We sell battery toys for children aged three and up, and we want a walking toy robot that moves about the floor on its own, talks, plays music and lights up.
Our factory moulds plastics and assembles by hand.

1. Volume is 100,000 a year. Factory cost should stay under US$7.50 each, without cells and box.
2. It crosses smooth indoor floors at 0.15 to 0.3 m/s. When it meets a wall or furniture it must free itself without help.
3. A child starts five things from the front, each with one press: walk, light, stories, music and science. The light throws a picture at least 80 mm wide on the floor ahead. The eyes light too.
4. The head turns by hand at least 40 degrees each way, and each arm swings through at least 90 degrees. Both stay where they are put while the toy moves.
5. It stands upright in our gift box, 325 x 225 x 185 mm inside, and weighs at most 650 g with cells.
6. It runs at 4.5 V on three AA cells (IEC LR6, 14.5 x 50.5 mm). The battery compartment opens only with a tool, and no small part comes loose when it is opened. A reversed cell or a blocked drive must do no damage.
7. EN 71-1 applies: a push of 110 N and a pull of 90 N, ten seconds each. Children also force things: allow 2 N m on an arm, 1 N m on the head and 30 N on a key.
8. No screw heads show from the front.
9. Each line station has one powered screwdriver, so most screws must be of one size. We have no equipment for welding plastics.

The designer's answer:

**Moving off a wall with one motor**

The need that shapes everything is item 2: the robot must free itself. Real legs come to mind first. At 0.15 m/s a 30 mm stride means five steps a second under a body about 280 mm tall, and legs still need a second drive to turn away from a wall. Two driven wheels with a bump switch would work, but they need a second motor, a second gear train and more electronics. The cost aim rules that out.

I choose one motor and a swivelling turret under the front of a long skirt, with two free wheels behind. The last gear shaft runs down the turret's own axis and turns a cross axle with two tyres. On open floor, rolling is easier than swivelling, so the turret keeps its course. When the body is blocked, the same torque swings the turret until its wheels find a free way. The turret stands 50 mm ahead of the neck and the rear wheels 31 mm behind it, 137 mm apart. The cells lie between them, low in the base.

**What the turret asks of the motor**

A 130-size motor runs at about 9,000 rpm on open floor. Four stages, 10:30, 10:32, 10:25 and 8:16, give 48:1. With 22 mm tyres that is 9,000 / 48 x π x 0.022 / 60 = 0.22 m/s.

For the blocked case I estimate 2.6 N on the turret, so 1.3 N on each tyre. One tyre rolls and the other scrubs, 22.7 mm away, while the shaft turns about three times as fast as the turret. With friction of 0.9 and 4 mN m of drag in the greased turret, the shaft needs (1.3 x 0.9 x 22.7 + 4) / 3 = 10 mN m. The motor's 0.65 mN m under load gives 0.65 x 24 x 0.73 = 11 mN m there, and its stall torque of 2.5 gives 44. If the grease dries and drag doubles, the need rises to about 11.5, so the motor slows but still swings the turret.

The teeth grow with the torque: module 0.5, then 0.6, then 0.7 inside the turret. At stall the last pinion carries 44 / 2.8 = 16 N at its pitch circle. All gears are moulded acetal. Two run free on 2 mm steel pins; the others are pressed on their shafts. The turret has two bearings 20 mm apart: its neck in the gearbox tray and the top of its shaft in the lid. A nylon washer takes the weight.

A 110 N push on the head puts 110 x 31 / 81 = 42 N on the turret. With the robot's own weight that is 22 N per tyre, about 4 mm outside the axle's support. The 2 mm steel axle then sees 22 x 4 / 0.785 = 112 MPa. At the head's upper front edge, 33 mm ahead of the neck, the push puts 110 x 64 / 81 = 87 N on the turret, so 45 N per tyre and 230 MPa. Drawn C10 steel yields at about 350 MPa and carries that; the axle mustn't be annealed.

**Shells that close from behind**

At this volume every shell is injection moulded. ABS is tough and takes tapping screws directly. Head, chest and skirt each split into front and rear halves along one plane through the neck. A left and right split would put a seam down the face. With mine, the screws go in from behind, and ears, cap, neck and arms are simply laid in the seam and trapped. Arms and pods have their screws on the inner side. Walls are mostly 1.6 mm, and 3 mm where neck, shoulders and waist bear.

Colour is moulded in; only the keypad bezel and the lens barrel are painted. Claw, ear and rear-wheel mouldings each serve both sides. Visor, top cap, ear surrounds and claws are polycarbonate.

**Joints that hold a pose and survive a child**

A click ratchet would hold the arms only in steps, with teeth that wear. I use a silicone O-ring of 2.5 mm cord squeezed into a 2.1 mm gap, between the chest wall and a flange on the arm's stub. An arm of about 40 g with its centre 55 mm out needs 0.02 N m; I expect at least 0.07 from the ring. The neck works in the same way on an acetal collar, hollow for the eye wires.

Ribs in the rear chest end each swing. A forced arm puts 2 / 0.0132 = 152 N on a stop, over 2.6 x 2.6 mm, or 22 MPa. The neck's lug is further out and sees 1 / 0.0167 = 60 N.

The side pods are the easiest thing to grip. Each hangs on two tabs screwed to the rear skirt, and two hooks of the base come up through the hem and stand behind a ledge in the pod. The hooks take the pull at the low corners, so that the skirt's flank needn't.

**Keys, picture and cells**

Five separate switches would each need a spring and a seat. One silicone mat with five domes and carbon pills does both jobs, over gold combs on a small board; the combs aren't in the model yet. Key travel is 1 mm.

The projector looks 35 degrees down from 176 mm up, so the floor is about 305 mm away. The opening at the film is 3.8 mm and the lens works at 11.2 mm, which gives 3.8 x 305 / 11.2 = 103 mm of picture.

The battery door slides forward until its two tongues and two hooks hold it, and is locked by a captive screw in a brass insert. Ribs beside the contacts let a plus pip through but hold off the flat end of a reversed cell, and a MOSFET on the main board blocks reversed supply as well. The motor has its own 0.3 A resettable fuse.

**Wires and the order of building**

No wire enters the turret or the arms. One loom climbs through the waist to speaker, projector and eyes, tied above the waist's floor, with slack at the neck. It is long enough to be plugged in while the base lies beside the skirt. The main board's plugs have 2, 3, 6 and 7 ways, so none fits another's socket.

The gearbox is built round the turret, then goes into the base with the contacts and switch. Head and arms are closed as units and laid in the front chest, and the rear chest shuts them in. The skirt closes round the waist with the pods already on its rear half. The base goes on next, its hooks rising into the pods, and then the cells and the door. For service, four screws release the base.

**Check against the brief**

1. Cost: not costed, so US$7.50 isn't shown; parts and labour must be priced before release. One motor, shared mouldings, moulded-in colour and one key mat serve it.
2. Speed: met by calculation at 0.22 m/s. Freeing itself: to be tested, also with dry grease. The drum clears the floor by only 2 mm, so a rug's edge will stop it; whether rugs count as smooth floors is still to be asked of the buyer.
3. Five keys and lit eyes: met. Picture: met at 103 mm wide; its brightness is to be tested.
4. Travel: met, with 45 degrees each way at the neck and 107 at each shoulder. Holding the pose: to be tested.
5. Box: met, at 281 mm high, 175 wide and 148 deep with the forearms dipping forward. Mass: my budget is 500 g, but the pieces add up nearer 575. Both are under 650; to be weighed.
6. Cells: met, at 15 mm pitch and with 5.3 mm left for the spring behind a 50.5 mm cell. Door and captive screw: met. Reversed cell and blocked drive: to be tested. There is no slip clutch, so held wheels load the teeth until the fuse opens. It may not: the stalled motor draws about 0.0025 x 980 / 4.5 = 0.54 A, and a 0.3 A fuse is sure to trip only from about 0.6 A. It needs a lower rating, or the controller must cut the motor.
7. EN 71-1 and forced joints and keys: to be tested, first at the pods' low corners.
8. Hidden screws: met.
9. Assembly: met. 52 of the 56 tapping screws are 2.6 x 8, and nothing is welded.

Two more weak spots remain. The tyres scrub whenever the turret swings, so they wear; how long they last must be found before the TPE is settled. The crown gear has only 0.2 mm above its hub, so its gate must be trimmed flush.

design.py (build123d, millimetres) builds the pieces and their assembly, and ends with product, the parts list, where each made piece names the folder of its shop programs. Its other words: bodies: what moves as one, the first standing still; joins: how the copies of a body hold; joints: a tree, each at 0 in the pose drawn; flexible: thin and springy; stops: copies that meet at the end of a range; couples: gears, screws, belts and cables; rolls: how it runs on the floor; cables: drawn only; order: each copy with the way it comes from, and how far; show: about six seconds of the product at work; along: threaded on before the wire is fixed; bends: pressed aside as the other moves; yearly: how many are made in a year; spec: the ratings, loads, sizes and flows of such a product; drives: what moves each axis; tools: tool points with their payload. Part 1 of 4:

FILE: design.py
import math
from bisect import bisect
from functools import cache
from itertools import accumulate

from build123d import *


# The robot faces -y, and +x is its left.
FRONT, REAR = -1, 1
LEFT, RIGHT = 1, -1
OUTER, INNER = 1, -1

# ---------------------------------------------------------------- all mouldings
WALL, RIB = 1.6, 1.0
CORNER_R, ROOT_R = 0.8, 0.4  # inside corners: between walls, and at the roots of ribs and bosses
DRAFT, LEAN = 0.6, 1.5  # on bosses and ribs; on a shell where it leaves its seam
FIT = 0.15  # a side, round a piece that is trapped
GATE_GAP = 0.5  # beside a gate, for its vestige
LIP, LIP_PLAY = 1.0, 0.1  # one half of each shell has a lip, the other a rebate
GROOVE_W, GROOVE_DEPTH = 0.8, 0.4
SCREW, SMALL_SCREW, SWITCH_SCREW = (2.6, 8), (2.2, 6.5), (2, 5)  # tapping screws
BOSS_D, WELL_D, WELL_TUBE_D, STRONG_TUBE_D = 5.2, 5.6, 7.6, 8  # the strong tubes, in head and chest, take the pull on head and arms
RING_CORD, RING_GAP, RING_GROOVE, RING_RAMP = 2.5, 2.1, 0.5, (0.9, 2.4)  # the friction rings of neck and shoulders: the gap that squeezes them, their groove, and the depth and length of the lead-in at the seam
BEARING_T, FLANGE_T, STOP_W = 3, 2.6, 2.6  # the walls that carry neck, shoulders and waist, the flanges behind them, and the ribs that end a swing
BOARD_T = 1.2

# ---------------------------------------------------------------- head; origin on the neck's axis
HEAD_Z = 245
# rows: y, half width, half height, middle, fullness
HEAD_FRONT_ROWS = [(-39, 42, 26.5, -2.8, 2.6), (-30, 42.7, 27.7, -1.8, 2.6), (-15, 43.7, 29.6, -0.3, 2.7), (0, 44.2, 30.6, 0.4, 2.7)]
HEAD_REAR_ROWS = [(0, 44.2, 30.6, 0.4, 2.7), (8, 43.4, 30, 0.2, 2.7), (17, 40.4, 27.9, -0.3, 2.6), (25, 34, 23.6, -0.8, 2.5), (30.5, 26, 17.8, -1, 2.4), (34, 16, 11, -1, 2.3), (35, 9, 6, -1, 2.2)]
HEAD_SCREW_AT, HEAD_SCREW_Y = [(25.5, 13.5), (25.5, -19)], -14
FACE_Z, FACE_TILT, RIM_Y = -2.7, 5, -35  # the face looks up a little
OPENING, OPENING_DRAFT, RECESS, RIM_R = (39, 23.8, 2.6), 6, 6.5, 1.2  # half width, half height, fullness
BROW_V, BROW_WALL = 4, 1.3  # above this level the rim is cored out from behind
VISOR_DEPTH, VISOR_WALL, VISOR_TAB_W, BARB = 1.2, 1.2, 35, 0.45
FACE, FACE_DEPTH, FACE_T, BAFFLE_T = (35, 19.3, 2.7), 3, 1.4, 1
EYE_X, EYE_V, EYE_W, EYE_H, EYE_RIBS = 18.3, 0.4, 17, 23, 11
EYE_BOARD, EYE_BOARD_DEPTH, EYE_SCREW_V = (50, 25), 16, 8.5
EAR_AT = (32, 0, -4.2)
# rows: height, reach to the front, half height, reach to the back, fullness in front
EAR_ROWS = [(0, 19.7, 18.6, 17.4, 3.4), (9.5, 19.4, 18.3, 17.1, 3.4), (11.9, 18.6, 17.6, 16.7, 3.1), (13, 16.8, 16.3, 15.9, 2.5), (13.4, 14.8, 14.8, 14.8, 2)]
EAR_WALL, EAR_LUG, EAR_RIB_V, EAR_CAP_D, EAR_CAP_T, EAR_POST = 1.2, (2.5, 14, 1.4), 5, 28, 2.6, 5.2
CAP_D, CAP_Z, CAP_RIM, CAP_H, CAP_LUG, CAP_RIB_X = 34, 25.2, 5, 10.8, (2.5, 8, 2.9), 9
CAP_RIB_H = {FRONT: 4.8, REAR: 3}  # under the cap; the front ribs run into the wall of the face's recess
EAR_RELIEF, EAR_LEAN = 0.3, 4  # an ear's window widens so much toward the seam, at an angle at which the halves of the mould can shut on each other
NECK_D, NECK_BAND_D, NECK_BAND_H, NECK_FLANGE_D, NECK_KEY, NECK_GRIP, NECK_BORE = 24, 41, 1.55, 30, (2.6, 2.3), 3.25, 19.5
NECK_TURN, NECK_LUG_R = 45, 18
HEAD_GATE_X, GATE_POCKET = 16.3, (2.8, 5, 0.6)  # the head's halves are gated on their foot, over two pockets in the neck's band

# ---------------------------------------------------------------- chest; origin between the shoulders
SHOULDER_Z, SHOULDER_X, SHOULDER_TILT, CHEST_TOP = 189, 60.5, 4, 24.2
# rows: z at the seam, half width, depth, fullness, drop from the seam to the tip
CHEST_LOWER = {FRONT: [(-40, 24, 27.5, 2.2, -0.5), (-34.5, 33, 34.5, 2.2, 0.3), (-26, 41, 41.5, 2.3, 1.3), (-14, 46.3, 46, 2.4, 2.7), (-1, 48, 49, 2.5, 4.2), (10, 48, 50, 2.5, 5.5)],
               REAR: [(-40, 24, 24, 2.2, -0.5), (-34.5, 33, 29, 2.2, 0.3), (-26, 41, 34, 2.3, 1.3), (-14, 46.3, 37.5, 2.4, 2.7), (-1, 48, 39, 2.5, 4.2), (10, 48, 39, 2.5, 5.5)]}
CHEST_UPPER = {FRONT: [(10, 48, 50, 2.5, 5.5), (16.5, 44.5, 43.5, 2.4, 3.6), (21, 37.5, 35.5, 2.3, 1.9), (23.6, 28, 26.5, 2.1, 0.7), (CHEST_TOP, 22, 22, 2, 0.3)],
               REAR: [(10, 48, 39, 2.5, 5.5), (16.5, 44.5, 36, 2.4, 3.6), (21, 37.5, 31.5, 2.3, 1.9), (23.6, 28, 25.5, 2.1, 0.7), (CHEST_TOP, 22, 22, 2, 0.3)]}
CHEST_LINE, CHEST_FLAP = [(13, -4.2), (30, -3), (39, -1.8), (46, -0.3)], [(21.3, -3.6), (24.4, -8.6), (36.8, -6.4), (39.3, -1.7)]  # engraved, as (x, z)
CHEST_SCREW_AT = [(30, -29, 5), (27, -23, -22)]
WAIST_W, WAIST_DEPTH, WAIST_STEP, WAIST_STEP_H = 25, {FRONT: 28.5, REAR: 25}, 2.8, 3.6
WAIST_WALL, WAIST_FLANGE, WAIST_KEY, WIRE_HOLE, BUNDLE_D = 2.2, 2.5, (5, 2), 3.6, 2.8
PLATE_AT, PLATE_TILT, PLATE_T, PLATE_RIM = (0, -48.6, -12.5), 19.5, 3, 1.5
PLATE_OUTLINE = [(7.8, 25), (11.2, 11.5), (18.3, 3.7), (15, -25)]  # one side, from the top down
PLATE_FIELD = [(5.6, 22.4), (8.9, 10.2), (15.8, 2.8), (12.6, -26)]
PLATE_BOSSES, PLATE_BOSS_D = [(0, 15.5), (7.4, -17.3), (-7.4, -17.3)], 9.5
PLATE_POST_V, PLATE_POST = (15.5, -15.5), 9.6
BARREL_D, BARREL_L, BARREL_DIP, BARREL_MOUTH = 15, 5, 35, 6.4
LENS_D, LENS_AT, LENS_EDGE, LENS_BULGE = 8, 0.6, 1.2, 1.0
FILM_D, FILM_T, FILM_AT, TUBE_D = 5, 0.2, -9.15, 8  # the film is in focus on the floor, 305 mm away
FILM_TAB = (6.5, -0.6, 1.8)  # reach and edges: it lies off centre, so that the film fits only upright and face forward
SPEAKER_AT, SPEAKER_SCREW_X, GRILLE = (0, 26, -8), 23, (7, 2, 4)  # slots: count, width, pitch

# ---------------------------------------------------------------- arms; origin in the ball, z along the shoulder's axis, x to the back
BALL_R, BALL_HALF, BALL_IN, BALL_OUT, DISC_D = 25.8, 21.2, 15.7, 17, 28.6
UPPER_R, UPPER_WALL, UPPER_PATH = 8.3, 2.6, [(-5.5, -18), (-8.5, -33), (-19, -49)]
CUFF_AT, FORE_DIP = (-61.3, -73.7), 32
FORE_PROFILE = [(-56, 14.2), (-44, 17.3), (-28, 20.3), (-13, 21.2), (0, 18.8)]  # from the elbow to the cuff: place, radius
FORE_SCREW_AT = (-19.5, 13.3)  # behind the cuff, above and below the forearm's axis
STUB_D, STUB_BORE, STUB_FLANGE_D, STUB_LUG_R, SWING = 16, 11, 21, 14.5, (-4, 103)
CLAW_R, CLAW_FLANGE_R, CLAW_TWIST, CLAW_DOME, PALM = 16.2, 17.6, 45, 8.5, (23, 20, 14, 11)  # the palm: length, width at its foot and top, height
FINGER_D, FINGER_PATH = 7, [(8, 4), (15, 14.5), (17.8, 27.5)]  # radius and height along each of the four

# ---------------------------------------------------------------- skirt; origin on the floor under the neck
HEM_Z, SKIRT_TOP = 11, 136.2
SKIRT_ROWS = {FRONT: [(HEM_Z, 53.5, 78.5, 3.4, -0.9), (42, 50, 70.3, 3.3, -0.5), (82, 45.4, 59.5, 3.1, 0), (113, 41.8, 50.8, 2.7, 0.3), (127, 39.6, 46, 2.5, 0.4), (SKIRT_TOP, 37, 39.5, 2.4, 0.5)],
              REAR: [(HEM_Z, 53.5, 53, 3.4, -0.6), (42, 50, 48.5, 3.3, -0.4), (82, 45.4, 42.5, 3.1, 0), (113, 41.8, 37.5, 2.7, 0.3), (127, 39.6, 35, 2.5, 0.4), (SKIRT_TOP, 37, 32, 2.4, 0.5)]}
SKIRT_SCREW_AT = [(28.6, -22, 124), (35, -41, 60)]
POD_REST_Z, POD_REST_L = 46, 34  # a rib on each flank keeps the pod from swinging on its tabs
PAD_AT, PAD_TILT, PAD_DEPTH = (0, -57.6, 104.3), 16.4, 7.5
PAD_FACE, PAD_ROOT = (16.4, 13.4, 16.5, -80.4, 7.1), (19.8, 16.4, 19.8, -83, 8.9)  # crown, top corner and its half width, foot and its half width
INSERT_TOP, INSERT_SINK, INSERT_POST_V = -18.2, 1.2, (-39, -64)
PAD_WINDOW, MAT = (18.7, 15.4, 17.7, -30.8, 12.9), (18, 14.9, 17.2, -24.6, 13.1)
WALK_D, KEY_BAR, KEY_FOOT, KEY_PROUD, KEY_PLAY, KEY_FLANGE, KEY_TRAVEL = 11.2, 2.9, -14.3, 1.5, 0.25, 0.75, 1
KEY_AT = {"Walk": (0, 0), "Stories": (9, 8), "Light": (-9, 8), "Science": (8.3, -8.6), "Music": (-8.3, -8.6)}  # stems and domes
MAT_T, DOME_D, DOME_H, KEY_SCREW_V, KEY_BOARD = 1.7, 8, 4.5, (16.2, -20.6), (36, -33, 20.5)  # the board's width, foot and top
PILL_D, PILL_T, MAT_VENT = 3, 0.5, (1.2, 0.5)  # the air channels under the mat: width and depth

# ---------------------------------------------------------------- pods; origin under the seam, x outward
POD_AT, POD_TILT, POD_DEPTH = (70, -8, 2), 6.5, {OUTER: 11, INNER: 15}
# sections: half length, bottom, top, radius of the low corners, radius of the top
POD_SEAM, POD_END = (57, 7.5, 116, 25, 17), {OUTER: (43, 21, 100.5, 11, 7), INNER: (49, 13.5, 108, 18, 11)}
POD_LINES = [(41, 23, 97.5, 9, 5.5), (36.6, 26.7, 93.5, 6, 3.5)]  # engraved
POD_SLOTS, POD_SLOT = [(0, 80.5, 90), (27, 35.5, -45), (-27, 35.5, 45)], (11.5, 3.6)
POD_SCREW_AT, POD_RIB = [(-30, 32), (22, 44), (-3, 92)], (1, 7)  # the rib behind the tabs: thickness and height
POD_TAB_Z, POD_TAB, POD_TAB_HOLE, TAB_FLOOR = (34, 86), (13, 14, 3.2), 7.5, 1.6  # each tab fits over the end of its boss, which takes the pull off the screw
POD_HOOK_Y, POD_HOOK_T, POD_HOOK_Z, POD_HOOK_PLAY = {FRONT: -22, REAR: 24}, 2.2, (12, 23.5), 0.4  # two hooks of the base run from the battery well through the hem into each pod, so that a pull neither swings it nor spreads the skirt
POD_TOE, POD_TOE_LEAD, POD_TOE_R = (6, 6.5), (1.8, 3), 1.5  # a hook's toe and its lead-in: width and height; the radius at its root
POD_LEDGE, POD_LEDGE_Z, POD_SLOT_DRAFT = (1.6, 3), 25.8, 3  # the ledge that the toes bear on: thickness and height; the mould's halves shut on each other in the slots under it
REAR_WHEEL_AT, REAR_WHEEL_D, REAR_WHEEL_W, REAR_PIN_L = (68.4, 31, 16), 32, 3.2, 10  # so that the robot stands level with its drum clear of the floor
WHEEL_LAND = (4.2, 0.4)  # across and high: it holds the wheel off the pod, so that the wheel's gate runs free

# ---------------------------------------------------------------- base
FLOOR_Z, BASE_SCREW_AT, LUG_H = 14, [(33, -58), (20, 43.5)], 8.4
BELLY_W, BELLY_Y, BELLY_Z, GUARD_D, GUARD_Z = 84, (-29, 39), 6.2, 46.8, 10.4
CELL_D, CELL_L, CELL_PITCH, CELL_Y, CELL_Z = 14.3, 50.3, 15, 1, 15.6  # IEC LR6 (AA)
CONTACT_T, CONTACT_W, CONTACT_H, CONTACT_R, CONTACT_Z, CONTACT_DOME = 0.3, 13.4, 14.8, 0.6, 8.2, (2.2, 0.9)
CONTACT_SLOT = 0.8  # behind the ribs that keep a contact; they stand out beyond its dome by less than the 1 mm of an LR6's plus pip
CONTACT_TAG, TAG_HOLE, TAG_FOLD, TAG_R = (3, 6.2), (1.2, 1.5), 45, 0.5
SPRING_WIRE, SPRING_D, SPRING_COILS, SPRING_FREE, SPRING_L = 0.5, 5.3, 4, 9.5, 5.5  # 4 N on the shortest cell, 6 N on the longest
WELL_L, WELL_W, ROOF_Z = CELL_L + SPRING_L + 2 * CONTACT_T + CONTACT_DOME[1], 45.6, 25
DOOR_T, DOOR_LAP, DOOR_SLIDE, DOOR_SCREW_Y, DOOR_CUP = 1.8, 1.8, 2.5, 29.7, (5.4, 2.2)
TONGUE_X, TONGUE_W, TONGUE_L, HOOK_X, HOOK_T = 20, 9, 2.3, 22, 1.7
DOOR_SCREW_SIZE, DOOR_THREAD_L, DOOR_WAIST_D, KEEPER = (2.5, 10), 4, 1.8, (2.1, 5.5, 0.5)  # the keeper: bore, outside, thickness
NUT_D, NUT_H, NUT_HOLE = 3.5, 4, 3.1  # the hole as moulded: its melt fills the insert's knurl
SWITCH_AT, SWITCH_HOLES, SWITCH_TRAVEL, SWITCH_BODY, SWITCH_LEVER = (36, 1, 11.4), 19, 4, (12.7, 6.9, 7), (4, 3, 6)
DRIVE_SCREW_AT, TAIL_SCREW_AT = (26.5, -46), (9.4, 27.6)

# ---------------------------------------------------------------- drive
TURRET_Y, TURRET_D, TURRET_FOOT_D, TURRET_Z, TURRET_STEP_Z, COVER_Z, COVER_TOP = -50, 39, 37.6, 2, 6.4, 22.6, 24
DRUM_WALL, TURRET_NECK_D, COLLAR_D, TURRET_SCREW_Y, COLLAR_TOP = 1.3, 6.1, 6.25, 12, 31
TYRE_D, TYRE_W, RIM_D, WHEEL_X, AXLE_L, AXLE_RIB_X = 22, 4, 18.4, 8.15, 27, 7.3
SHAFT_D, RUNNING_D, LOCATED_D, PRESSED_D, GEAR_PIN_L, SHAFT_POINT = 2, 2.1, 2.04, 1.97, 20, (0.2, 0.3)
PIN_SLOT = 0.4  # the second pin's seat in the lid is so much longer than wide, for the scatter of the pins' distance
JOURNAL_D, SHAFT_COLLAR, SHAFT_TOP, LID_LAND = 2.5, (4, 0.8), 48, 3.5  # the turret's shaft: where the turret turns on it, its collar, its end, and its bearing in the lid
MODULE, OUTPUT_MODULE, AXLE_MODULE = 0.5, 0.6, 0.7  # the teeth grow with the torque
SHIFT, ADDENDUM, BACKLASH = 0.4, 1.1, 0.05  # all pinions are shifted, and the wheels' teeth are long
STEP_TEETH, CROWN_TEETH, SECOND_TEETH, OUTPUT_TEETH, TURRET_TEETH, AXLE_TEETH = 10, 30, 32, 25, 8, 16
PINION_L = 5
CROWN_GAP, AXLE_GAP = (module * (teeth / 2 + 1.35 + SHIFT / 2) for teeth, module in ((STEP_TEETH, MODULE), (TURRET_TEETH, AXLE_MODULE)))  # from a pinion's axis to the roots of its crown
OUTPUT_Z, OUTPUT_H, SECOND_Z, SECOND_H, CROWN_Z, CROWN_ROOT_Z, CROWN_HUB = 31.4, 4, 31.2, 6.7, 35.2, 39.4, 1.8
SECOND_Y = TURRET_Y + OUTPUT_MODULE * ((STEP_TEETH + OUTPUT_TEETH) / 2 + SHIFT)
CROWN_Y = SECOND_Y + MODULE * ((STEP_TEETH + SECOND_TEETH) / 2 + SHIFT)
MOTOR_Y, MOTOR_Z = CROWN_Y + 14, CROWN_ROOT_Z + CROWN_GAP
GEARBOX_W, GEARBOX_Y, GEARBOX_TOP, LID_WALL = 24.4, (-60.5, 18), 52.5, 1.3
GEARBOX_SCREW_AT = [(15.2, -24), (-15.2, -34), (-15.2, 8)]
MAIN_BOARD, MAIN_BOARD_AT, MAIN_SCREW_Y = (44, 52), (0, -22, 59.5), 21
REDUCTION = CROWN_TEETH * SECOND_TEETH * OUTPUT_TEETH / STEP_TEETH ** 3  # 24 to the turret shaft, 48 to the wheels


# ================================================================ curves, lofts and small features
def tan(degrees):
    return math.tan(math.radians(degrees))


def pairs(places):
    """Each place and its mirror image in x."""
    return [(hand * x, *rest) for x, *rest in places for hand in (LEFT, RIGHT)]


def spaced(fine, count):
    """Points at even steps along a fine polyline, and its length."""
    run = [0, *accumulate((b - a).length for a, b in zip(fine, fine[1:]))]
    spots = [(bisect(run, s := run[-1] * k / count) - 1, s) for k in range(1, count)]
    return [fine[0], *(fine[i] + (fine[i + 1] - fine[i]) * ((s - run[i]) / (run[i + 1] - run[i])) for i, s in spots), fine[-1]], run[-1]


def full(value, n):
    return math.copysign(abs(round(value, 12)) ** (2 / n), value)


def arch(row, side):
    """Half a level section, from the seam at y = 0 to the front or the rear, leaning in for draft."""
    z, half, depth, n, drop = row
    lean, turns = depth * tan(LEAN), [k * math.pi / 400 for k in range(401)]
    fine = [Vector((half - lean * (r := full(math.sin(t), n))) * full(math.cos(t), n), side * depth * r, z - drop * r) for t in turns]
    points, length = spaced(fine, 14)
    ways = [Vector(-lean, way * side * depth, -way * drop).normalized() * (length / 14) for way in (1, -1)]
    return Wire([Edge.make_spline(points, ways, parameters=list(range(15)), scale=False), Edge.make_line(points[-1], points[0])])


def oval(half_w, half_h, n, less=0, back=None):
    """A closed outline between ellipse (n = 2) and rectangle; back: its +x half is an ellipse of that reach."""
    fine = []
    for t in ((k / 400 + 0.6) * 2 * math.pi for k in range(401)):
        reach, power = (back, 2) if back and math.cos(t) > 0 else (half_w, n)
        fine.append(Vector((reach - less) * full(math.cos(t), power), (half_h - less) * full(math.sin(t), power)))
    return Wire([Edge.make_spline(spaced(fine, 24)[0][:-1], periodic=True, parameters=list(range(25)))])


def eased(rows, count):
    """Rows at even steps, on curves that pass through the given ones and never overshoot them."""
    steps = [math.hypot(b[0] - a[0], max(abs(b[1] - a[1]), abs(b[2] - a[2]))) for a, b in zip(rows, rows[1:])]
    rates = [[(v - u) / h for u, v in zip(a, b)] for a, b, h in zip(rows, rows[1:], steps)]
    slopes = [rates[0], *([2 * p * q / (p + q) if p * q > 0 else 0 for p, q in zip(a, b)] for a, b in zip(rates, rates[1:])), rates[-1]]
    out = []
    for i in range(count):
        s, k = i * sum(steps) / (count - 1), 0
        while k < len(steps) - 1 and s > steps[k]:
            s, k = s - steps[k], k + 1
        t, h = s / steps[k], steps[k]
        out.append([(1 + 2 * t) * (1 - t) ** 2 * a + t * (1 - t) ** 2 * h * p + t * t * (3 - 2 * t) * b + t * t * (t - 1) * h * q for a, b, p, q in zip(rows[k], rows[k + 1], slopes[k], slopes[k + 1])])
    return out


def inset(rows, wall):
    """The rows one wall further in."""
    out = []
    for k, row in enumerate(rows):
        a, b = rows[max(k - 1, 0)], rows[min(k + 1, len(rows) - 1)]
        slopes = [(b[i] - a[i]) / (b[0] - a[0]) for i in (1, 2)]
        shift = wall * math.sin(math.atan(sum(slopes) / 2))
        out.append([row[0] + shift, *(row[i] - wall * math.hypot(1, m) + m * shift for i, m in zip((1, 2), slopes)), *row[3:]])
    return out


def thickened(wall, to=BEARING_T):
    """The same depth under the skin, where the wall is thicker; the lip keeps its outer edge."""
    return wall + (to - WALL) * (wall >= WALL)


def carried(rows, end, to):
    """The rows with their first (0) or last (-1) one carried on to a given level."""
    a, b = rows[end], rows[1 if end == 0 else -2]
    rows[end] = [u + (v - u) * (to - a[0]) / (b[0] - a[0]) for u, v in zip(a, b)]
    return rows


def outline(corners, radius=0):
    """A closed outline; radius: one for all corners, or one for each."""
    face = Face(Wire.make_polygon(corners))
    for corner, r in zip(corners, radius if isinstance(radius, (list, tuple)) else [radius] * len(corners)):
        if r:
            face = face.fillet_2d(r, [face.vertices().sort_by_distance(Vector(corner))[0]])
    return face.outer_wire()


def oblong(x0, x1, y0, y1, radius=0, less=0):
    return outline([(x0 + less, y0 + less), (x1 - less, y0 + less), (x1 - less, y1 - less), (x0 + less, y1 - less)], radius and max(radius - less, 0.3))


def both(half):
    """The corners of a symmetric outline, from those of its right side."""
    return [*half, *((-x, y) for x, y in reversed(half))]


def stroke(points, width):
    """The outline of a line of that width."""
    ways = [(Vector(b) - Vector(a)).normalized() for a, b in zip(points, points[1:])]
    sides = [Vector(-a.Y - b.Y, a.X + b.X) * (width / 2 / (1 + a.dot(b))) for a, b in zip([ways[0], *ways], [*ways, ways[-1]])]
    return Wire.make_polygon([*(Vector(p) + s for p, s in zip(points, sides)), *(Vector(p) - s for p, s in zip(points[::-1], sides[::-1]))])


def sector(radius, start, end):
    return Wire([Edge.make_line((0, 0), polar(radius, start)), Edge.make_three_point_arc(*(polar(radius, a) for a in (start, (start + end) / 2, end))), Edge.make_line(polar(radius, end), (0, 0))])


def half_section(profile):
    """The sketch of a turned piece, from (radius, height); a pair of points stands for an arc through the first to the second."""
    edges, last = [], profile[0]
    for step in [*profile[1:], profile[0]]:
        points = step if isinstance(step[0], tuple) else (step,)
        if points[-1] != last:
            edges.append(Edge.make_three_point_arc(last, *points) if len(points) == 2 else Edge.make_line(last, *points))
        last = points[-1]
    return Plane((0, 0, 0), (*polar(1, 37), 0), (*polar(1, -53), 0)) * Face(Wire(edges))


def dome(radius, rim, top):
    """For a section: the part of a sphere from its rim up to the axis."""
    ball = (radius ** 2 + (top - rim) ** 2) / (2 * (top - rim))
    return (radius / 2, top - ball + math.copysign(math.sqrt(ball ** 2 - radius ** 2 / 4), ball)), (0, top)


def spun(profile, plane=Plane.XY):
    return plane * Solid.revolve(half_section(profile), 360, Axis.Z)


def prism(shape, start, end, plane=Plane.XY):
    """An outline drawn straight along a plane's normal."""
    return Solid.extrude(plane.offset(start) * (Face(shape) if isinstance(shape, Wire) else shape), plane.z_dir * (end - start))


def tapered(levels, plane=Plane.XY, ruled=True):
    """A solid through outlines, given as (height, outline)."""
    return Solid.make_loft([plane.offset(height) * wire for height, wire in levels], ruled)


def peg(plane, d, start, end, draft=DRAFT, at=(0, 0)):
    """A round pin, boss or hole along a plane's normal: d across at start, and wider by its draft toward end."""
    return spun([(0, start), (d / 2, start), (d / 2 + abs(end - start) * tan(draft), end), (0, end)], plane.shift_origin(plane.from_local_coords((*at, 0))))


def blade(plane, x0, x1, y0, y1, start, end, draft=DRAFT, radius=0):
    """A rib, block or pocket along a plane's normal, wider by its draft toward end."""
    if not draft:
        return prism(oblong(x0, x1, y0, y1, radius), start, end, plane)
    x0, x1, y0, y1 = *sorted((x0, x1)), *sorted((y0, y1))
    return tapered([(start, oblong(x0, x1, y0, y1, radius)), (end, oblong(x0, x1, y0, y1, radius, -abs(end - start) * tan(draft)))], plane)


def cut(*shapes):
    add(shapes, mode=Mode.SUBTRACT)


def sharp_edges(shape, hollow=True):
    """The sharp edges that lie in the hollows of a shape, or those that stand out."""
    met, found = {}, ShapeList()
    for face in shape.faces():
        for edge in face.edges():
            met.setdefault(edge, []).append((face, edge))
    for (face, edge), (other, _) in (pair for pair in met.values() if len(pair) == 2):
        a, b = face.normal_at(edge @ 0.5), other.normal_at(edge @ 0.5)
        if a.get_angle(b) > 40 and (a.cross(b).dot(edge % 0.5) < 0) == hollow:
            found.append(edge)
    return found


def rounded(solid, end, radius=CORNER_R):
    """A block or pocket with the edges of its lowest (0) or highest (-1) face rounded."""
    return solid.fillet(radius, solid.faces().sort_by(Axis.Z)[end].edges())


def seat(plane, x, y, height):
    """Where a screw's head bears: its normal points at the driver."""
    return Plane(plane.from_local_coords((x, y, height)), plane.x_dir, plane.z_dir)


def boss(screw, floor=WALL, length=60, d=BOSS_D):
    return peg(screw, d, -floor, -floor - length)


def pilot(screw, depth, floor=WALL, size=SCREW):
    """The hole that a screw cuts its thread in, with a lead-in."""
    r = round(0.8 * size[0], 1) / 2 + 0.05
    return spun([(0, -floor), (r + 0.3, -floor), (r, -floor - 0.4), (r - (depth - 0.4) * tan(DRAFT), -floor - depth), (0, -floor - depth)], screw)


def cored_pilot(screw, room):
    """A pilot that runs on to the inner face of the shell, so that its boss leaves no sink in the skin."""
    hits = room.find_intersection_points(Axis(screw.origin, -screw.z_dir))
    return pilot(screw, max(-screw.to_local_coords(point).Z for point, _ in hits) - WALL)


def pin_hole(mouth, d, land, depth=None):
    """A hole for a steel pin: a lead-in, a straight land, and draft from there on; the plane's normal points out of it."""
    end = [(d / 2 - (depth - land) * tan(DRAFT), -depth), (0, -depth)] if depth else [(0, -land)]
    return spun([(0, 0), (d / 2 + 0.4, 0), (d / 2, -0.6), (d / 2, -land), *end], mouth)


def pin_slot(mouth, d, land, depth):
    """The same hole, drawn out along the plane's y."""
    levels = [(0, d + 0.8), (-0.6, d), (-land, d), (-depth, d - 2 * (depth - land) * tan(DRAFT))]
    with BuildPart() as slot:
        for height, wide in levels:
            with BuildSketch(mouth.offset(height)):
                SlotCenterToCenter(PIN_SLOT, wide, rotation=90)
        loft(ruled=True)
    return slot.part


def ring_groove(radius, flange):
    """For a section: the groove that keeps a friction ring against its flange."""
    floor = radius - RING_GROOVE
    return (floor, flange), (floor, flange + 0.7 * RING_CORD), (radius, flange + 0.7 * RING_CORD + RING_GROOVE)


def clearance(screw, floor=WALL, size=SCREW, more=0):
    return peg(screw, size[0] + 0.3 + more, 1, -floor - 1, 0)


def well_tube(screw, length=75, d=WELL_TUBE_D):
    return peg(screw, d, -WALL, length)


def well(screw, length=80, d=WELL_D):
    """A sunk seat for a screw's head."""
    r = SCREW[0] / 2 + 0.15
    return spun([(0, -WALL), (r, -WALL), (r, 0), (d / 2, 0), (d / 2 + length * tan(DRAFT), length), (0, length)], screw)


def seam_ring(body, outer, inner, plane):
    """The part of a shell's seam that lies between two depths in its wall."""
    faces = [[f for f in body(wall).faces() if all(abs(plane.to_local_coords(p).Z) < 1e-3 for p in (f.center(), *map(Vector, f.vertices())))] for wall in (outer, inner)]
    return Face(faces[0][0].outer_wire()).cut(*faces[1]).faces()


def lip(ring, way):
    return [Solid.extrude(face, Vector(way) * LIP) for face in ring((WALL + LIP_PLAY) / 2, WALL)]


def rebate(ring, way, wide=0.6):
    return [Solid.extrude(face, Vector(way) * (LIP + 0.2)) for face in ring((WALL - LIP_PLAY) / 2, WALL + wide)]


AHEAD = Plane.XZ  # the seam of head, chest and skirt: x and z as in the product, its normal to the front


def round_room(room, seam=AHEAD):
    """Rounds the corners of the room in a shell, and so the roots of its ribs and bosses; the seam stays sharp."""
    fillet([edge for edge in sharp_edges(room.part, hollow=False) if abs(seam.to_local_coords(edge.center()).Z) > 0.01], ROOT_R)


def tube_key(sizes, radius, low, high, side, grow=0):
    """A key on the front or the rear of an upright tube, or its notch; sizes: width and reach."""
    wide, reach = sizes
    return blade(AHEAD, -wide / 2 - grow, wide / 2 + grow, low, high, -side * (radius + reach + grow), -side * (radius - 1))


def sloped(plane, height, side):
    """A level of a plane that rises from the seam toward the front or the rear, for draft."""
    return Plane(plane.offset(height).origin, z_dir=plane.z_dir - Vector(0, side * tan(DRAFT), 0))


def window(plane, shape, depth):
    """A hole along y through a wall that leans; depth: the wall's middle."""
    return Solid.extrude(Pos(0, -1, 0) * (plane.offset(depth) * Face(shape)), (0, 2, 0))


def ellipse(half_w, half_h, at=(0, 0)):
    return Pos(*at) * Wire([Edge.make_ellipse(half_w, half_h)])


def from_behind(x, y, z):
    return Plane((x, y + WALL, z), (1, 0, 0), (0, 1, 0))


def turned_over(plane):
    """The same plane, looked at from its back; its y stays."""
    return Plane(plane.origin, -plane.x_dir, -plane.z_dir)


# ================================================================ head
FACE_PLANE = Plane((0, RIM_Y, FACE_Z), (1, 0, 0), (0, *polar(-1, -FACE_TILT)))
EAR_PLANES = [Plane(at, (0, 1, 0), (hand, 0, 0)) for at, hand in zip(pairs([EAR_AT]), (LEFT, RIGHT))]
HEAD_SCREWS = [from_behind(x, HEAD_SCREW_Y, z) for x, z in pairs(HEAD_SCREW_AT)]
EYE_SCREWS = [seat(turned_over(Plane.XY), 0, v, EYE_BOARD_DEPTH + BOARD_T) for v in (EYE_SCREW_V, -EYE_SCREW_V)]
EYES = pairs([(EYE_X, EYE_V)])
EAR_TOP = EAR_ROWS[-1][0]
EAR_SCREW = seat(turned_over(Plane.XY), 0, 0, EAR_POST + WALL - EAR_TOP)
NECK_Z = SHOULDER_Z + CHEST_TOP
HEAD_FOOT = NECK_Z + NECK_BAND_H + 0.05 - HEAD_Z
NECK_SEAT_Z = HEAD_FOOT + NECK_GRIP - 0.1
VISOR_LESS = RECESS * tan(OPENING_DRAFT) + FIT


@cache
def head_body(side, wall=0):
    """Half the head, or the room in it."""
    rows = eased(HEAD_FRONT_ROWS, 7) if side == FRONT else eased(HEAD_REAR_ROWS, 12)
    if wall:
        rows = carried(inset(rows, wall), -1 if side == FRONT else 0, 0)
    return Solid.make_loft([seat(AHEAD, 0, middle, -y) * oval(half_w, half_h, n) for y, half_w, half_h, middle, n in rows])


def head_seam(outer, inner):
    return seam_ring(lambda wall: head_body(REAR, wall), outer, inner, AHEAD)


def ear_outline(row, less=0):
    _, ahead, half_h, back, n = row
    return oval(ahead, half_h, n, less, back)


def ear_lugs(grow=0):
    (reach, wide, thick), (_, ahead, _, back, _) = EAR_LUG, EAR_ROWS[0]
    return [blade(Plane.XY, way * (edge - 2.2), way * (edge + reach + grow), -wide / 2 - grow, wide / 2 + grow, -grow, thick + grow, 0) for way, edge in ((-1, ahead), (1, back))]


def ear_window(grow=0):
    """The outline of an ear's window; its upper and lower edges lean from the seam."""
    high, ahead, back = EAR_ROWS[0][2] + FIT + grow + EAR_RELIEF, 6.5, 2
    edge = [(-ahead, high - ahead * tan(EAR_LEAN)), (0, high), (back, high - 2 * EAR_RELIEF)]
    with BuildSketch() as opening:
        add(Face(ear_outline(EAR_ROWS[0], -FIT - grow)))
        Polygon(*((x, -v) for x, v in edge), *edge[::-1], align=None)
    return opening.face()


def head_openings(side, grow=0):
    """Where ears, cap and neck lie in the head's seam."""
    ears = [prism(ear_window(grow), -1, 20, plane).split(sloped(plane, -0.25, side)) for plane in EAR_PLANES]
    neck = [peg(Plane.XY, NECK_D + 2 * (FIT + grow), NECK_SEAT_Z + 1, NECK_SEAT_Z - 10, 0), tube_key(NECK_KEY, NECK_D / 2, NECK_SEAT_Z - 10, NECK_SEAT_Z + 1, side, 0.1 + grow)]
    return [*ears, peg(Plane.XY, CAP_D + 2 * (FIT + grow), CAP_Z - 1, CAP_Z + 12, 0).split(sloped(Plane.XY, CAP_Z - 0.2, side)), *neck]


def face_wall(share=1):
    """What the face's recess takes from the room in the head, with that share of its walls: all in front of its floor, but for a groove behind the brow."""
    back = -RECESS - WALL * share
    with BuildPart() as wall:
        add([blade(Plane.XY, -60, 60, -50, BROW_V * share, 10, back, 0), blade(Plane.XY, -60, 60, -50, 50, 10, -(WALL + 0.2) * share, 0)])
        add(tapered([(depth, oval(*OPENING, -depth * tan(OPENING_DRAFT) - BROW_WALL * share)) for depth in (0, back)]))
    return FACE_PLANE * wall.part


def head_half(side):
    """The shell that both halves start from: ribs carry the ears and the cap, and a level floor the neck."""
    with BuildPart() as room:
        add(head_body(side, WALL))
        split(bisect_by=sloped(Plane.XY, NECK_SEAT_Z - 0.15, side))
        if side == FRONT:
            cut(face_wall())
            for x in (5.5, -5.5):  # two ribs carry the eye board
                cut(blade(AHEAD, x - RIB / 2, x + RIB / 2, FACE_Z - 12, FACE_Z + 9, 15, 31) & blade(FACE_PLANE, -20, 20, -20, 20, -RECESS, -EYE_BOARD_DEPTH, 0))
        for x, z in pairs([(EAR_AT[0] - 3.6, EAR_AT[2] + v) for v in (EAR_RIB_V, -EAR_RIB_V)]):
            cut(blade(AHEAD, x, x * 1.6, z - WALL / 2, z + WALL / 2, -side * 13, -side * 40))
        for x in (CAP_RIB_X, -CAP_RIB_X):
            cut(blade(AHEAD, x - 0.6, x + 0.6, CAP_Z - CAP_RIB_H[side], CAP_Z + 8, side, -side * 40))
        cut(*(boss(screw) if side == FRONT else well_tube(screw, d=STRONG_TUBE_D) for screw in HEAD_SCREWS))
        if side == REAR:  # a rib braces each screw's tube
            cut(*(blade(AHEAD, x - 0.6, x + 0.6, z, 2 * z, -2, -30) for x, z in pairs(HEAD_SCREW_AT)))
        round_room(room)
    with BuildPart() as foot:  # the flat that stands on the neck's band
        add(prism(sector(NECK_BAND_D / 2 - 3, 0, side * 180), HEAD_FOOT - 1, NECK_SEAT_Z))
        split(bisect_by=sloped(Plane.XY, HEAD_FOOT, side))
    with BuildPart() as half:
        add([head_body(side), foot.part])
        cut(room.part)
        if side == REAR:
            add(lip(head_seam, (0, -1, 0)))
        else:
            cut(*rebate(head_seam, (0, -1, 0), 1.8))
        cut(*head_openings(side), *(plane * lug for plane in EAR_PLANES for lug in ear_lugs(0.1)))
        reach, wide, thick = (size + 0.1 for size in CAP_LUG)
        cut(blade(AHEAD, -CAP_D / 2 - reach, CAP_D / 2 + reach, CAP_Z, CAP_Z + thick, -side * (wide / 2 + 0.05), side * 2, 1))
    return half.part


def eye_outline(at, grow=0, scale=1):
    return ellipse(EYE_W / 2 * scale + grow, EYE_H / 2 * scale + grow, at)


def visor_band(grow=0):
    """The stretch of the visor's rim that carries its tabs, above and below."""
    return blade(Plane.XY, -VISOR_TAB_W / 2 - grow, VISOR_TAB_W / 2 + grow, -40, 40, 0, -20, 0)


def make_head_front():
    back = -RECESS - WALL
    with BuildPart() as head:
        add(head_half(FRONT))
        split(bisect_by=FACE_PLANE, keep=Keep.BOTTOM)
        fillet(head.faces().filter_by(FACE_PLANE).sort_by(Axis.Y)[0].edges(), RIM_R)
        cut(FACE_PLANE * rounded(tapered([(depth, oval(*OPENING, -depth * tan(OPENING_DRAFT))) for depth in (1, -RECESS)]), 0, ROOT_R))
        slots = (prism(oval(*OPENING, VISOR_LESS - 0.1), ROOT_R - RECESS, back - 0.1) - prism(oval(*OPENING, VISOR_LESS + VISOR_WALL + 0.6), 0, -20)) & visor_band(0.3)
        cut(*(FACE_PLANE * slot for slot in slots.solids()))  # for the visor's tabs
        cut(*(prism(eye_outline(at, 1.2), -RECESS, back - ROOT_R, FACE_PLANE) for at in EYES))
        cut(*(peg(FACE_PLANE, BOSS_D + 0.8, -RECESS, back, 0, (0, v)) for v in (EYE_SCREW_V, -EYE_SCREW_V)))
        cut(*(pilot(screw, back - FACE_PLANE.to_local_coords(screw.origin).Z - WALL) for screw in HEAD_SCREWS))
    return head.part


def make_head_rear():
    with BuildPart() as head:
        add(head_half(REAR))
        add([well_tube(screw, 2 - HEAD_SCREW_Y, STRONG_TUBE_D) for screw in HEAD_SCREWS])
        cut(*(well(screw) for screw in HEAD_SCREWS))
    return head.part


def make_visor():
    hook, inside = -RECESS - WALL - 0.2, VISOR_LESS + VISOR_WALL
    with BuildPart() as tabs:
        add(prism(oval(*OPENING, VISOR_LESS), ROOT_R - RECESS, hook))
        add(tapered([(hook, oval(*OPENING, VISOR_LESS - 0.1 - BARB)), (hook - 0.4, oval(*OPENING, VISOR_LESS - 0.1 - BARB)), (hook - 1.8, oval(*OPENING, VISOR_LESS + 0.2))]))
        add(visor_band(), mode=Mode.INTERSECT)
    with BuildPart() as visor:
        add(tapered([(-RECESS, oval(*OPENING, VISOR_LESS + 0.25)), (ROOT_R - RECESS, oval(*OPENING, VISOR_LESS)), (-VISOR_DEPTH - 0.7, oval(*OPENING, VISOR_LESS + 0.15)), (-VISOR_DEPTH, oval(*OPENING, VISOR_LESS + 0.9))]))
        add(tabs.part)
        cut(rounded(tapered([(hook - 3, oval(*OPENING, inside - 0.05)), (-VISOR_DEPTH - VISOR_WALL, oval(*OPENING, inside + 0.1))]), -1, VISOR_WALL / 2))
        for hand in (LEFT, RIGHT):  # a flat for the gate, and its match
            split(bisect_by=Plane((hand * (OPENING[0] - VISOR_LESS + FIT - GATE_GAP + 0.05), 0, -RECESS), z_dir=(hand, 0, tan(DRAFT))), keep=Keep.BOTTOM)
    return visor.part


def make_face_plate():
    foot, back = BAFFLE_T - RECESS, -FACE_DEPTH - FACE_T
    with BuildPart() as face:
        add(tapered([(foot + (-FACE_DEPTH - foot) * rise, oval(*FACE, less)) for rise, less in ((0, 0), (0.35, 0.3), (0.66, 0.95), (0.88, 1.85), (1, 3))], ruled=False))
        cut(prism(oval(*FACE, 1.9), back, foot))
        cut(*(prism(eye_outline(at, 0.1), 0, foot) for at in EYES))
        add([boss(screw, BOARD_T, EYE_BOARD_DEPTH + back + 0.3) for screw in EYE_SCREWS])
        cut(*(pilot(screw, 10.5, BOARD_T) for screw in EYE_SCREWS))
    return face.part


def make_eye_lens():
    """Ribbed across, to spread the LED's light."""
    foot, back, pitch = BAFFLE_T - RECESS, -FACE_DEPTH - FACE_T, EYE_H / EYE_RIBS
    with BuildPart() as lens:
        with BuildSketch(Plane.YZ):
            Polygon((EYE_H, foot), (-EYE_H, foot), *(((k / 2 - EYE_RIBS / 2) * pitch, -FACE_DEPTH - (0.1 if k % 2 else 0.7)) for k in range(-2, 2 * EYE_RIBS + 3)), align=None)
        extrude(amount=EYE_W, both=True)
        add(prism(eye_outline((0, 0)), foot, 0), mode=Mode.INTERSECT)
        add(prism(eye_outline((0, 0), 1.1), foot, back))
    return lens.part


def make_light_baffle():
    """A black mask round the face, with a funnel from each LED to its eye."""
    front, end = BAFFLE_T - RECESS, -EYE_BOARD_DEPTH
    with BuildPart() as baffle:
        add(prism(oval(*OPENING, VISOR_LESS + VISOR_WALL + 0.25), -RECESS, front))
        cut(visor_band(0.3) - prism(oval(*OPENING, VISOR_LESS + VISOR_WALL + BARB + 0.2), 1, -21))  # room for the visor's tabs to spring in
        add([tapered([(-RECESS, eye_outline(at, 0.9)), (end, eye_outline(at, 1.1, 0.42))]) for at in EYES])
        fillet(sharp_edges(baffle.part).group_by(Axis.Z)[0], ROOT_R)
        cut(*(tapered([(front, eye_outline(at, 0.1)), (end, eye_outline(at, 0, 0.42))]) for at in EYES))
        cut(*(peg(Plane.XY, BOSS_D + 0.6, 0, end, 0, (0, v)) for v in (EYE_SCREW_V, -EYE_SCREW_V)))
    return baffle.part


@cache
def ear_body(wall=0):
    rows = eased(EAR_ROWS, 9)
    return tapered([(row[0] * (1 - wall / EAR_TOP), ear_outline(row, wall * (1 - 0.6 * (row[0] / EAR_TOP) ** 8))) for row in rows], ruled=False)


def make_ear_surround():
    with BuildPart() as ear:
        add([ear_body(), *ear_lugs()])
        cut(ear_body(EAR_WALL))
        add(peg(EAR_SCREW, WELL_TUBE_D, 0, -EAR_POST - 1))
        cut(peg(EAR_SCREW, BOSS_D + 2 * FIT, -WALL, -10), clearance(EAR_SCREW))
    return ear.part


def make_ear_cap():
    r, top = EAR_CAP_D / 2, EAR_TOP + EAR_CAP_T
    with BuildPart() as cap:
        revolve(half_section([(r, EAR_TOP), (r - 0.05, top - 1.3), ((r - 0.45, top - 0.4), (r - 1.4, top)), (0, top), (0, top - 1.4), (r - 1.6, top - 1.4), (r - 1.4, EAR_TOP)]), Axis.Z)
        add(boss(EAR_SCREW, length=EAR_POST + 1.5))
        cut(pilot(EAR_SCREW, EAR_POST + 1.7))
    return cap.part


def make_top_cap():
    r, (reach, wide, thick) = CAP_D / 2, CAP_LUG
    with BuildPart() as cap:
        with BuildSketch():
            Rectangle(CAP_D + 2 * reach, wide)
        extrude(amount=thick, taper=1)
        revolve(half_section([(0, 0), (r, 0), (r - 0.1, CAP_RIM), dome(r - 0.1, CAP_RIM, CAP_H)]), Axis.Z)
        revolve(half_section([(0, 0), (r - 1.5, 0), (r - 1.6, CAP_RIM - 0.7), dome(r - 1.6, CAP_RIM - 0.7, CAP_H - 1.5)]), Axis.Z, mode=Mode.SUBTRACT)
        fillet(sharp_edges(cap.part).group_by(Axis.Z)[-1], CORNER_R)
    return cap.part


NECK_UNDER = -BEARING_T - RING_GAP - 0.1
NECK_END = NECK_UNDER - FLANGE_T


def make_neck_collar():
    """Two keys hold it in the head; it turns in the chest, where its lug meets two ribs."""
    r, flange, grip, top = NECK_D / 2, NECK_FLANGE_D / 2, NECK_BAND_H + NECK_GRIP, NECK_BAND_H + NECK_GRIP + FLANGE_T
    with BuildPart() as neck:
        revolve(half_section([(0, NECK_END), (flange - 0.6, NECK_END), (flange, NECK_END + 0.6), (flange, NECK_UNDER), *ring_groove(r, NECK_UNDER), (r, 0), (NECK_BAND_D / 2, 0), (NECK_BAND_D / 2, NECK_BAND_H), (r, NECK_BAND_H),
                              (r, grip), (flange - 0.5, grip), (flange - 0.5, top), (0, top)]), Axis.Z)
        add([tube_key(NECK_KEY, r, NECK_BAND_H - 0.5, grip + 0.5, side) for side in (FRONT, REAR)])
        add(prism(sector(NECK_LUG_R, NECK_TURN - 180, -NECK_TURN), NECK_END, NECK_UNDER))
        cut(peg(Plane.XY, NECK_BORE, top, NECK_END))
        with BuildSketch(Plane.XY.offset(NECK_BAND_H)):
            with Locations(*pairs([(HEAD_GATE_X, 0)])):
                RectangleRounded(*GATE_POCKET[:2], 0.8)
        extrude(amount=-GATE_POCKET[2], mode=Mode.SUBTRACT)
    return neck.part


# ================================================================ chest
PLATE_PLANE = Plane(PLATE_AT, (1, 0, 0), (0, *polar(-1, PLATE_TILT)))
BARREL_PLANE = Plane(PLATE_PLANE.offset(-PLATE_RIM).origin, (1, 0, 0), (0, *polar(-1, BARREL_DIP)))
PLATE_AT_BARREL = Plane(BARREL_PLANE.location.inverse() * PLATE_PLANE.location)
CHEST_SCREWS = [from_behind(*at) for at in pairs(CHEST_SCREW_AT)]
PLATE_SCREWS = [seat(turned_over(Plane.XY), 0, v, PLATE_POST + WALL) for v in PLATE_POST_V]
SPEAKER_PLANE = Plane(SPEAKER_AT, (-1, 0, 0), (0, 1, 0))
SPEAKER_RIM_T = 1.2
SPEAKER_SCREWS = [seat(turned_over(Plane.XY), x, 0, SPEAKER_RIM_T + WALL) for x in (SPEAKER_SCREW_X, -SPEAKER_SCREW_X)]
WAIST_SEAT = SKIRT_TOP - SHOULDER_Z
WAIST_END = WAIST_SEAT - BEARING_T - FLANGE_T - 0.6
CHEST_SIDE = -BALL_IN - 0.05
STUB_END = CHEST_SIDE - BEARING_T - RING_GAP
LED_AT = FILM_AT - FILM_T - 8.65


def shoulder_plane(hand):
    """Through the ball's centre; its normal is the shoulder's axis, outward, and its x points back."""
    x, z = polar(1, SHOULDER_TILT)
    return Plane((hand * SHOULDER_X, 0, 0), (0, 1, 0), (hand * x, 0, z))


def within(frame, plane):
    """A plane that is given in a frame, as seen from outside it."""
    return Plane(frame.location * plane.location)

@cache
def chest_barrel(side, wall=0):
    """Half the chest, creased under the collar and flat at the plate and at each shoulder, or the room in it."""
    rows = inset(eased(CHEST_LOWER[side], 9) + eased(CHEST_UPPER[side], 8)[1:], wall)
    with BuildPart() as barrel:
        add([Solid.make_loft([arch(row, side) for row in some]) for some in (rows[:9], rows[8:])])
        if side == FRONT:
            split(bisect_by=PLATE_PLANE.offset(-PLATE_T - wall), keep=Keep.BOTTOM)
        if wall >= WALL:
            split(bisect_by=sloped(Plane.XY, CHEST_TOP - thickened(wall), -side), keep=Keep.BOTTOM)
        for hand in (LEFT, RIGHT):
            flat = shoulder_plane(hand).offset(CHEST_SIDE - thickened(wall))
            split(bisect_by=Plane(flat.origin, z_dir=flat.z_dir + Vector(0, side * tan(DRAFT), 0)), keep=Keep.BOTTOM)
    return barrel.part.solid()


def waist_section(side, z, grow, fall=0):
    depth = WAIST_DEPTH[side] + grow
    return arch((z, WAIST_W + grow, depth, 2.2, depth * tan(fall)), side)


def waist_tube(side, wall=0):
    """The waist, or the room in it."""
    less = thickened(wall, WAIST_WALL)
    return Solid.make_loft([waist_section(side, WAIST_END + wall, -less, -DRAFT), waist_section(side, -35, -less)], ruled=True)


def waist(side):
    """The waist, with the step that stands on the skirt."""
    step = [(WAIST_SEAT, WAIST_STEP, -DRAFT), (WAIST_SEAT + WAIST_STEP_H, WAIST_STEP - 0.3, DRAFT), (WAIST_SEAT + WAIST_STEP_H + 1.3, -0.5, DRAFT)]
    flange = [(WAIST_END, WAIST_FLANGE, -DRAFT), (WAIST_SEAT - BEARING_T - 0.1, WAIST_FLANGE, 0.9)]
    with BuildPart() as stub:
        add([waist_tube(side), *(Solid.make_loft([waist_section(side, *row) for row in rows], ruled=True) for rows in (step, flange))])
        fillet(sharp_edges(stub.part), ROOT_R)
        add(tube_key(WAIST_KEY, WAIST_DEPTH[side], WAIST_END + 1, WAIST_SEAT + 1, side))
    return stub.part


def chest_skin(side):
    """Half the chest on its waist, with a blend between them."""
    with BuildPart() as skin:
        add([chest_barrel(side), waist(side)])
        fillet(sharp_edges(skin.part).sort_by(Axis.Z)[-1], CORNER_R)
    return skin.part


@cache
def chest_nose(wall=0):
    """The raised seat of the chest plate; its ridge runs up into the collar."""
    grow, face, root_y = 0.4 - wall, PLATE_PLANE.offset(-PLATE_T - wall), -23
    tips = [face.from_local_coords((x + grow, v + grow * way, 0)) for (x, v), way in zip(PLATE_OUTLINE, (1, 0.3, 0.3, -1))]
    roots = [Vector(p.X + (root_y - p.Y) * tan(2), root_y, p.Z + (root_y - p.Y) * rise) for p, rise in zip(tips, (0.3, 0.1, 0.05, -0.04))]
    return Solid.make_loft([Wire.make_polygon([*ring, *(Vector(-p.X, p.Y, p.Z) for p in reversed(ring))]) for ring in (tips, roots)], ruled=True)


@cache
def chest_room(side, wall):
    with BuildPart() as room:
        add([chest_barrel(side, wall), waist_tube(side, wall)])
    return room.part


def chest_seam(outer, inner):
    return seam_ring(lambda wall: chest_room(FRONT, wall), outer, inner, AHEAD)


def chest_openings(grow=0):
    """The bearings of neck and shoulders and the hole for the wires, all in the seam."""
    r, inside, outside = STUB_D / 2 + 0.2 + grow, CHEST_SIDE - BEARING_T - 1, CHEST_SIDE + 6
    bearing = [(0, inside), (r, inside), (r, CHEST_SIDE - ROOT_R), (r + 2 * ROOT_R, CHEST_SIDE + ROOT_R), (r + 2 * ROOT_R, outside), (0, outside)]  # its chamfer clears the root of the stub
    shoulders = [spun(bearing, shoulder_plane(hand)) for hand in (LEFT, RIGHT)]
    return [peg(Plane.XY, NECK_D + 0.4 + 2 * grow, CHEST_TOP - BEARING_T - 1, CHEST_TOP + 6, 0), *shoulders, peg(Plane.XY, WIRE_HOLE + 2 * grow, WAIST_END - 6, WAIST_END + WALL + 1, 0)]


def ring_ramps():
    """At the seam the walls of neck and shoulders are bevelled behind, so that they ride up on the friction rings as the chest closes."""
    (deep, long), tip = RING_RAMP, LIP + 0.1
    walls = [(Plane((0, 0, CHEST_TOP), (0, 1, 0), (0, 0, 1)), NECK_D), *((shoulder_plane(hand).offset(CHEST_SIDE), STUB_D) for hand in (LEFT, RIGHT))]
    wedge = outline([(tip - 1.5 * long, -BEARING_T - deep / 2), (tip + 1.5 * long, -BEARING_T - deep / 2), (tip, deep - BEARING_T)])
    return [plane * prism(wedge, -d / 2 - RING_CORD, d / 2 + RING_CORD, Plane.XZ) for plane, d in walls]


def make_chest_front():
    middle = -PLATE_T - WALL / 2
    with BuildPart() as lines:
        for hand in (LEFT, RIGHT):
            add([prism(stroke([(hand * x, z) for x, z in points], GROOVE_W), 15, 60, AHEAD) for points in (CHEST_LINE, CHEST_FLAP)])
        cut(chest_barrel(FRONT, GROOVE_DEPTH))
    with BuildPart() as room:
        add(chest_room(FRONT, WALL))
        cut(*(boss(screw) for screw in CHEST_SCREWS))
        round_room(room)
        add(chest_nose(WALL))
        for x, v in pairs([(4.1, v) for v in PLATE_POST_V]):  # ribs under the projector's ears
            z = PLATE_PLANE.from_local_coords((0, v, -PLATE_POST)).Z
            cut(blade(AHEAD, x - RIB / 2, x + RIB / 2, z - 3.5, z + 3.5, 25, 65) & blade(PLATE_PLANE, -20, 20, -40, 40, -PLATE_POST, 0, 0))
    with BuildPart() as chest:
        add(chest_skin(FRONT))
        cut(lines.part)
        add(chest_nose())
        cut(room.part)
        add(lip(chest_seam, (0, 1, 0)))
        cut(*chest_openings(), *(cored_pilot(screw, chest_barrel(FRONT, WALL)) for screw in CHEST_SCREWS))
        cut(*ring_ramps())
        cut(window(PLATE_PLANE, ellipse(9.6, 10.8, (0, 0.2)), middle), *(window(PLATE_PLANE, ellipse(2.95, 3.25, (0, v)), middle) for v in PLATE_POST_V))
    return chest.part


def make_chest_rear():
    slots, wide, pitch = GRILLE
    with BuildPart() as room:
        add(chest_room(REAR, WALL))
        cut(*(well_tube(screw, d=STRONG_TUBE_D) for screw in CHEST_SCREWS), *(boss(within(SPEAKER_PLANE, screw)) for screw in SPEAKER_SCREWS))
        for x, _, z in pairs(CHEST_SCREW_AT):  # a rib braces each screw's tube
            cut(blade(AHEAD, x - 0.6, x + 0.6, z, z + math.copysign(25, z), -2, -40))
        cut(spun([(16.3, 0), (17.5, 0), (17.85, 20), (15.95, 20)], SPEAKER_PLANE))  # the speaker's seat
        for hand in (LEFT, RIGHT):  # the stops of neck and shoulders
            cut(blade(AHEAD, hand * (NECK_LUG_R - STOP_W), hand * NECK_LUG_R, CHEST_TOP + NECK_END - 0.2, CHEST_TOP, 1, -40))
            across = Plane(shoulder_plane(hand).origin, shoulder_plane(hand).z_dir, (0, 1, 0))
            cut(*(blade(across, STUB_END - FLANGE_T - 0.2, CHEST_SIDE, way * (STUB_LUG_R - STOP_W), way * STUB_LUG_R, -1, 40) for way in (1, -1)))
        round_room(room)
    with BuildPart() as chest:
        add(chest_skin(REAR))
        cut(room.part, *rebate(chest_seam, (0, 1, 0)))
        add([well_tube(screw, 1 - screw.origin.Y, STRONG_TUBE_D) for screw in CHEST_SCREWS])
        cut(*ring_ramps())
        cut(*chest_openings(), *(well(screw) for screw in CHEST_SCREWS), *(pilot(within(SPEAKER_PLANE, screw), 7.2) for screw in SPEAKER_SCREWS))
        with BuildSketch(SPEAKER_PLANE):
            for v in ((k - slots // 2) * pitch for k in range(slots)):
                with Locations((0, v)):
                    SlotOverall(2 * math.sqrt(14.8 ** 2 - v * v), wide)
        extrude(amount=20, mode=Mode.SUBTRACT)
    return chest.part


def make_chest_plate():
    with BuildPart() as plate:
        add(prism(outline(both(PLATE_OUTLINE), [3, 0, 1, 0.6, 0.6, 1, 0, 3]), -PLATE_T, 0))
        field = both(PLATE_FIELD)
        cut(tapered([(0, outline(field)), (-PLATE_RIM, outline([(x - math.copysign(1, x), v - (v > 20)) for x, v in field]))]))
        with BuildSketch(Plane.XY.offset(-PLATE_RIM)):
            with Locations(*PLATE_BOSSES):
                Circle(PLATE_BOSS_D / 2 - 0.2)
            Circle(BARREL_D / 2 + 1.7)
        extrude(amount=0.9, taper=25)
        add([boss(screw, length=PLATE_POST - PLATE_T + 0.3) for screw in PLATE_SCREWS])
        cut(*(pilot(screw, 6.95) for screw in PLATE_SCREWS))
        cut(blade(Plane.XY, 0, BARREL_D / 2 + 1.4, -1, 1.6, -PLATE_T, 1.1 - PLATE_T, 0))  # for the barrel's key
        cut(prism(ellipse(BARREL_D / 2 + 0.15, BARREL_D / 2 + 0.75, (0, 0.1)), 1, -PLATE_T - 1))
    return plate.part


def along_barrel(shape, top, bottom):
    """An outline drawn along the projector's axis, between two planes that lie parallel to the chest plate."""
    return prism(shape, 20, -30) & blade(PLATE_AT_BARREL, -40, 40, -40, 40, top, bottom, 0)


def make_lens_barrel():
    r, rim = BARREL_D / 2, LENS_AT + LENS_EDGE
    with BuildPart() as barrel:
        revolve(half_section([(0, -8), (r, -8), (r - 0.15, BARREL_L - 0.4), (r - 0.55, BARREL_L), (r - 1.3, BARREL_L), (BARREL_MOUTH / 2 + 0.6, rim + 1.3), (BARREL_MOUTH / 2, rim + 1), (0, rim + 1)]), Axis.Z)
        split(bisect_by=PLATE_AT_BARREL.offset(-PLATE_T - 1.2))
        add(along_barrel(Pos(0, -0.55) * Wire.make_circle(r + 1.6), -PLATE_T, -PLATE_T - 1.2))
        add(along_barrel(oblong(r - 0.5, r + 1.2, -1, 1), 1 - PLATE_T, -PLATE_T))  # its key
        revolve(half_section([(0, -9), (r - 1.4, -9), (r - 1.6, LENS_AT - 0.4), (LENS_D / 2 + 0.1, LENS_AT - 0.4), (LENS_D / 2 + 0.1, rim), (BARREL_MOUTH / 2, rim), (BARREL_MOUTH / 2, BARREL_L), (0, BARREL_L)]), Axis.Z, mode=Mode.SUBTRACT)
    return barrel.part


def make_projector_lens():
    r, rim = BARREL_MOUTH / 2 - 0.1, LENS_AT + LENS_EDGE
    with BuildPart() as lens:
        revolve(half_section([(0, LENS_AT), (LENS_D / 2, LENS_AT), (LENS_D / 2, rim), (r, rim), dome(r, rim, rim + LENS_BULGE)]), Axis.Z)
        split(bisect_by=Plane.YZ.offset(LENS_D / 2 + 0.1 - GATE_GAP), keep=Keep.BOTTOM)  # a flat for its gate
    return lens.part


def film_slot(grow=0):
    """The slot in the tube's side that leads the film's tab down to its seat."""
    reach, low, high = FILM_TAB
    return blade(Plane.XY, 0, reach + 1, low - 0.1 - grow, high + 0.1 + grow, FILM_AT + grow, LED_AT - 1)
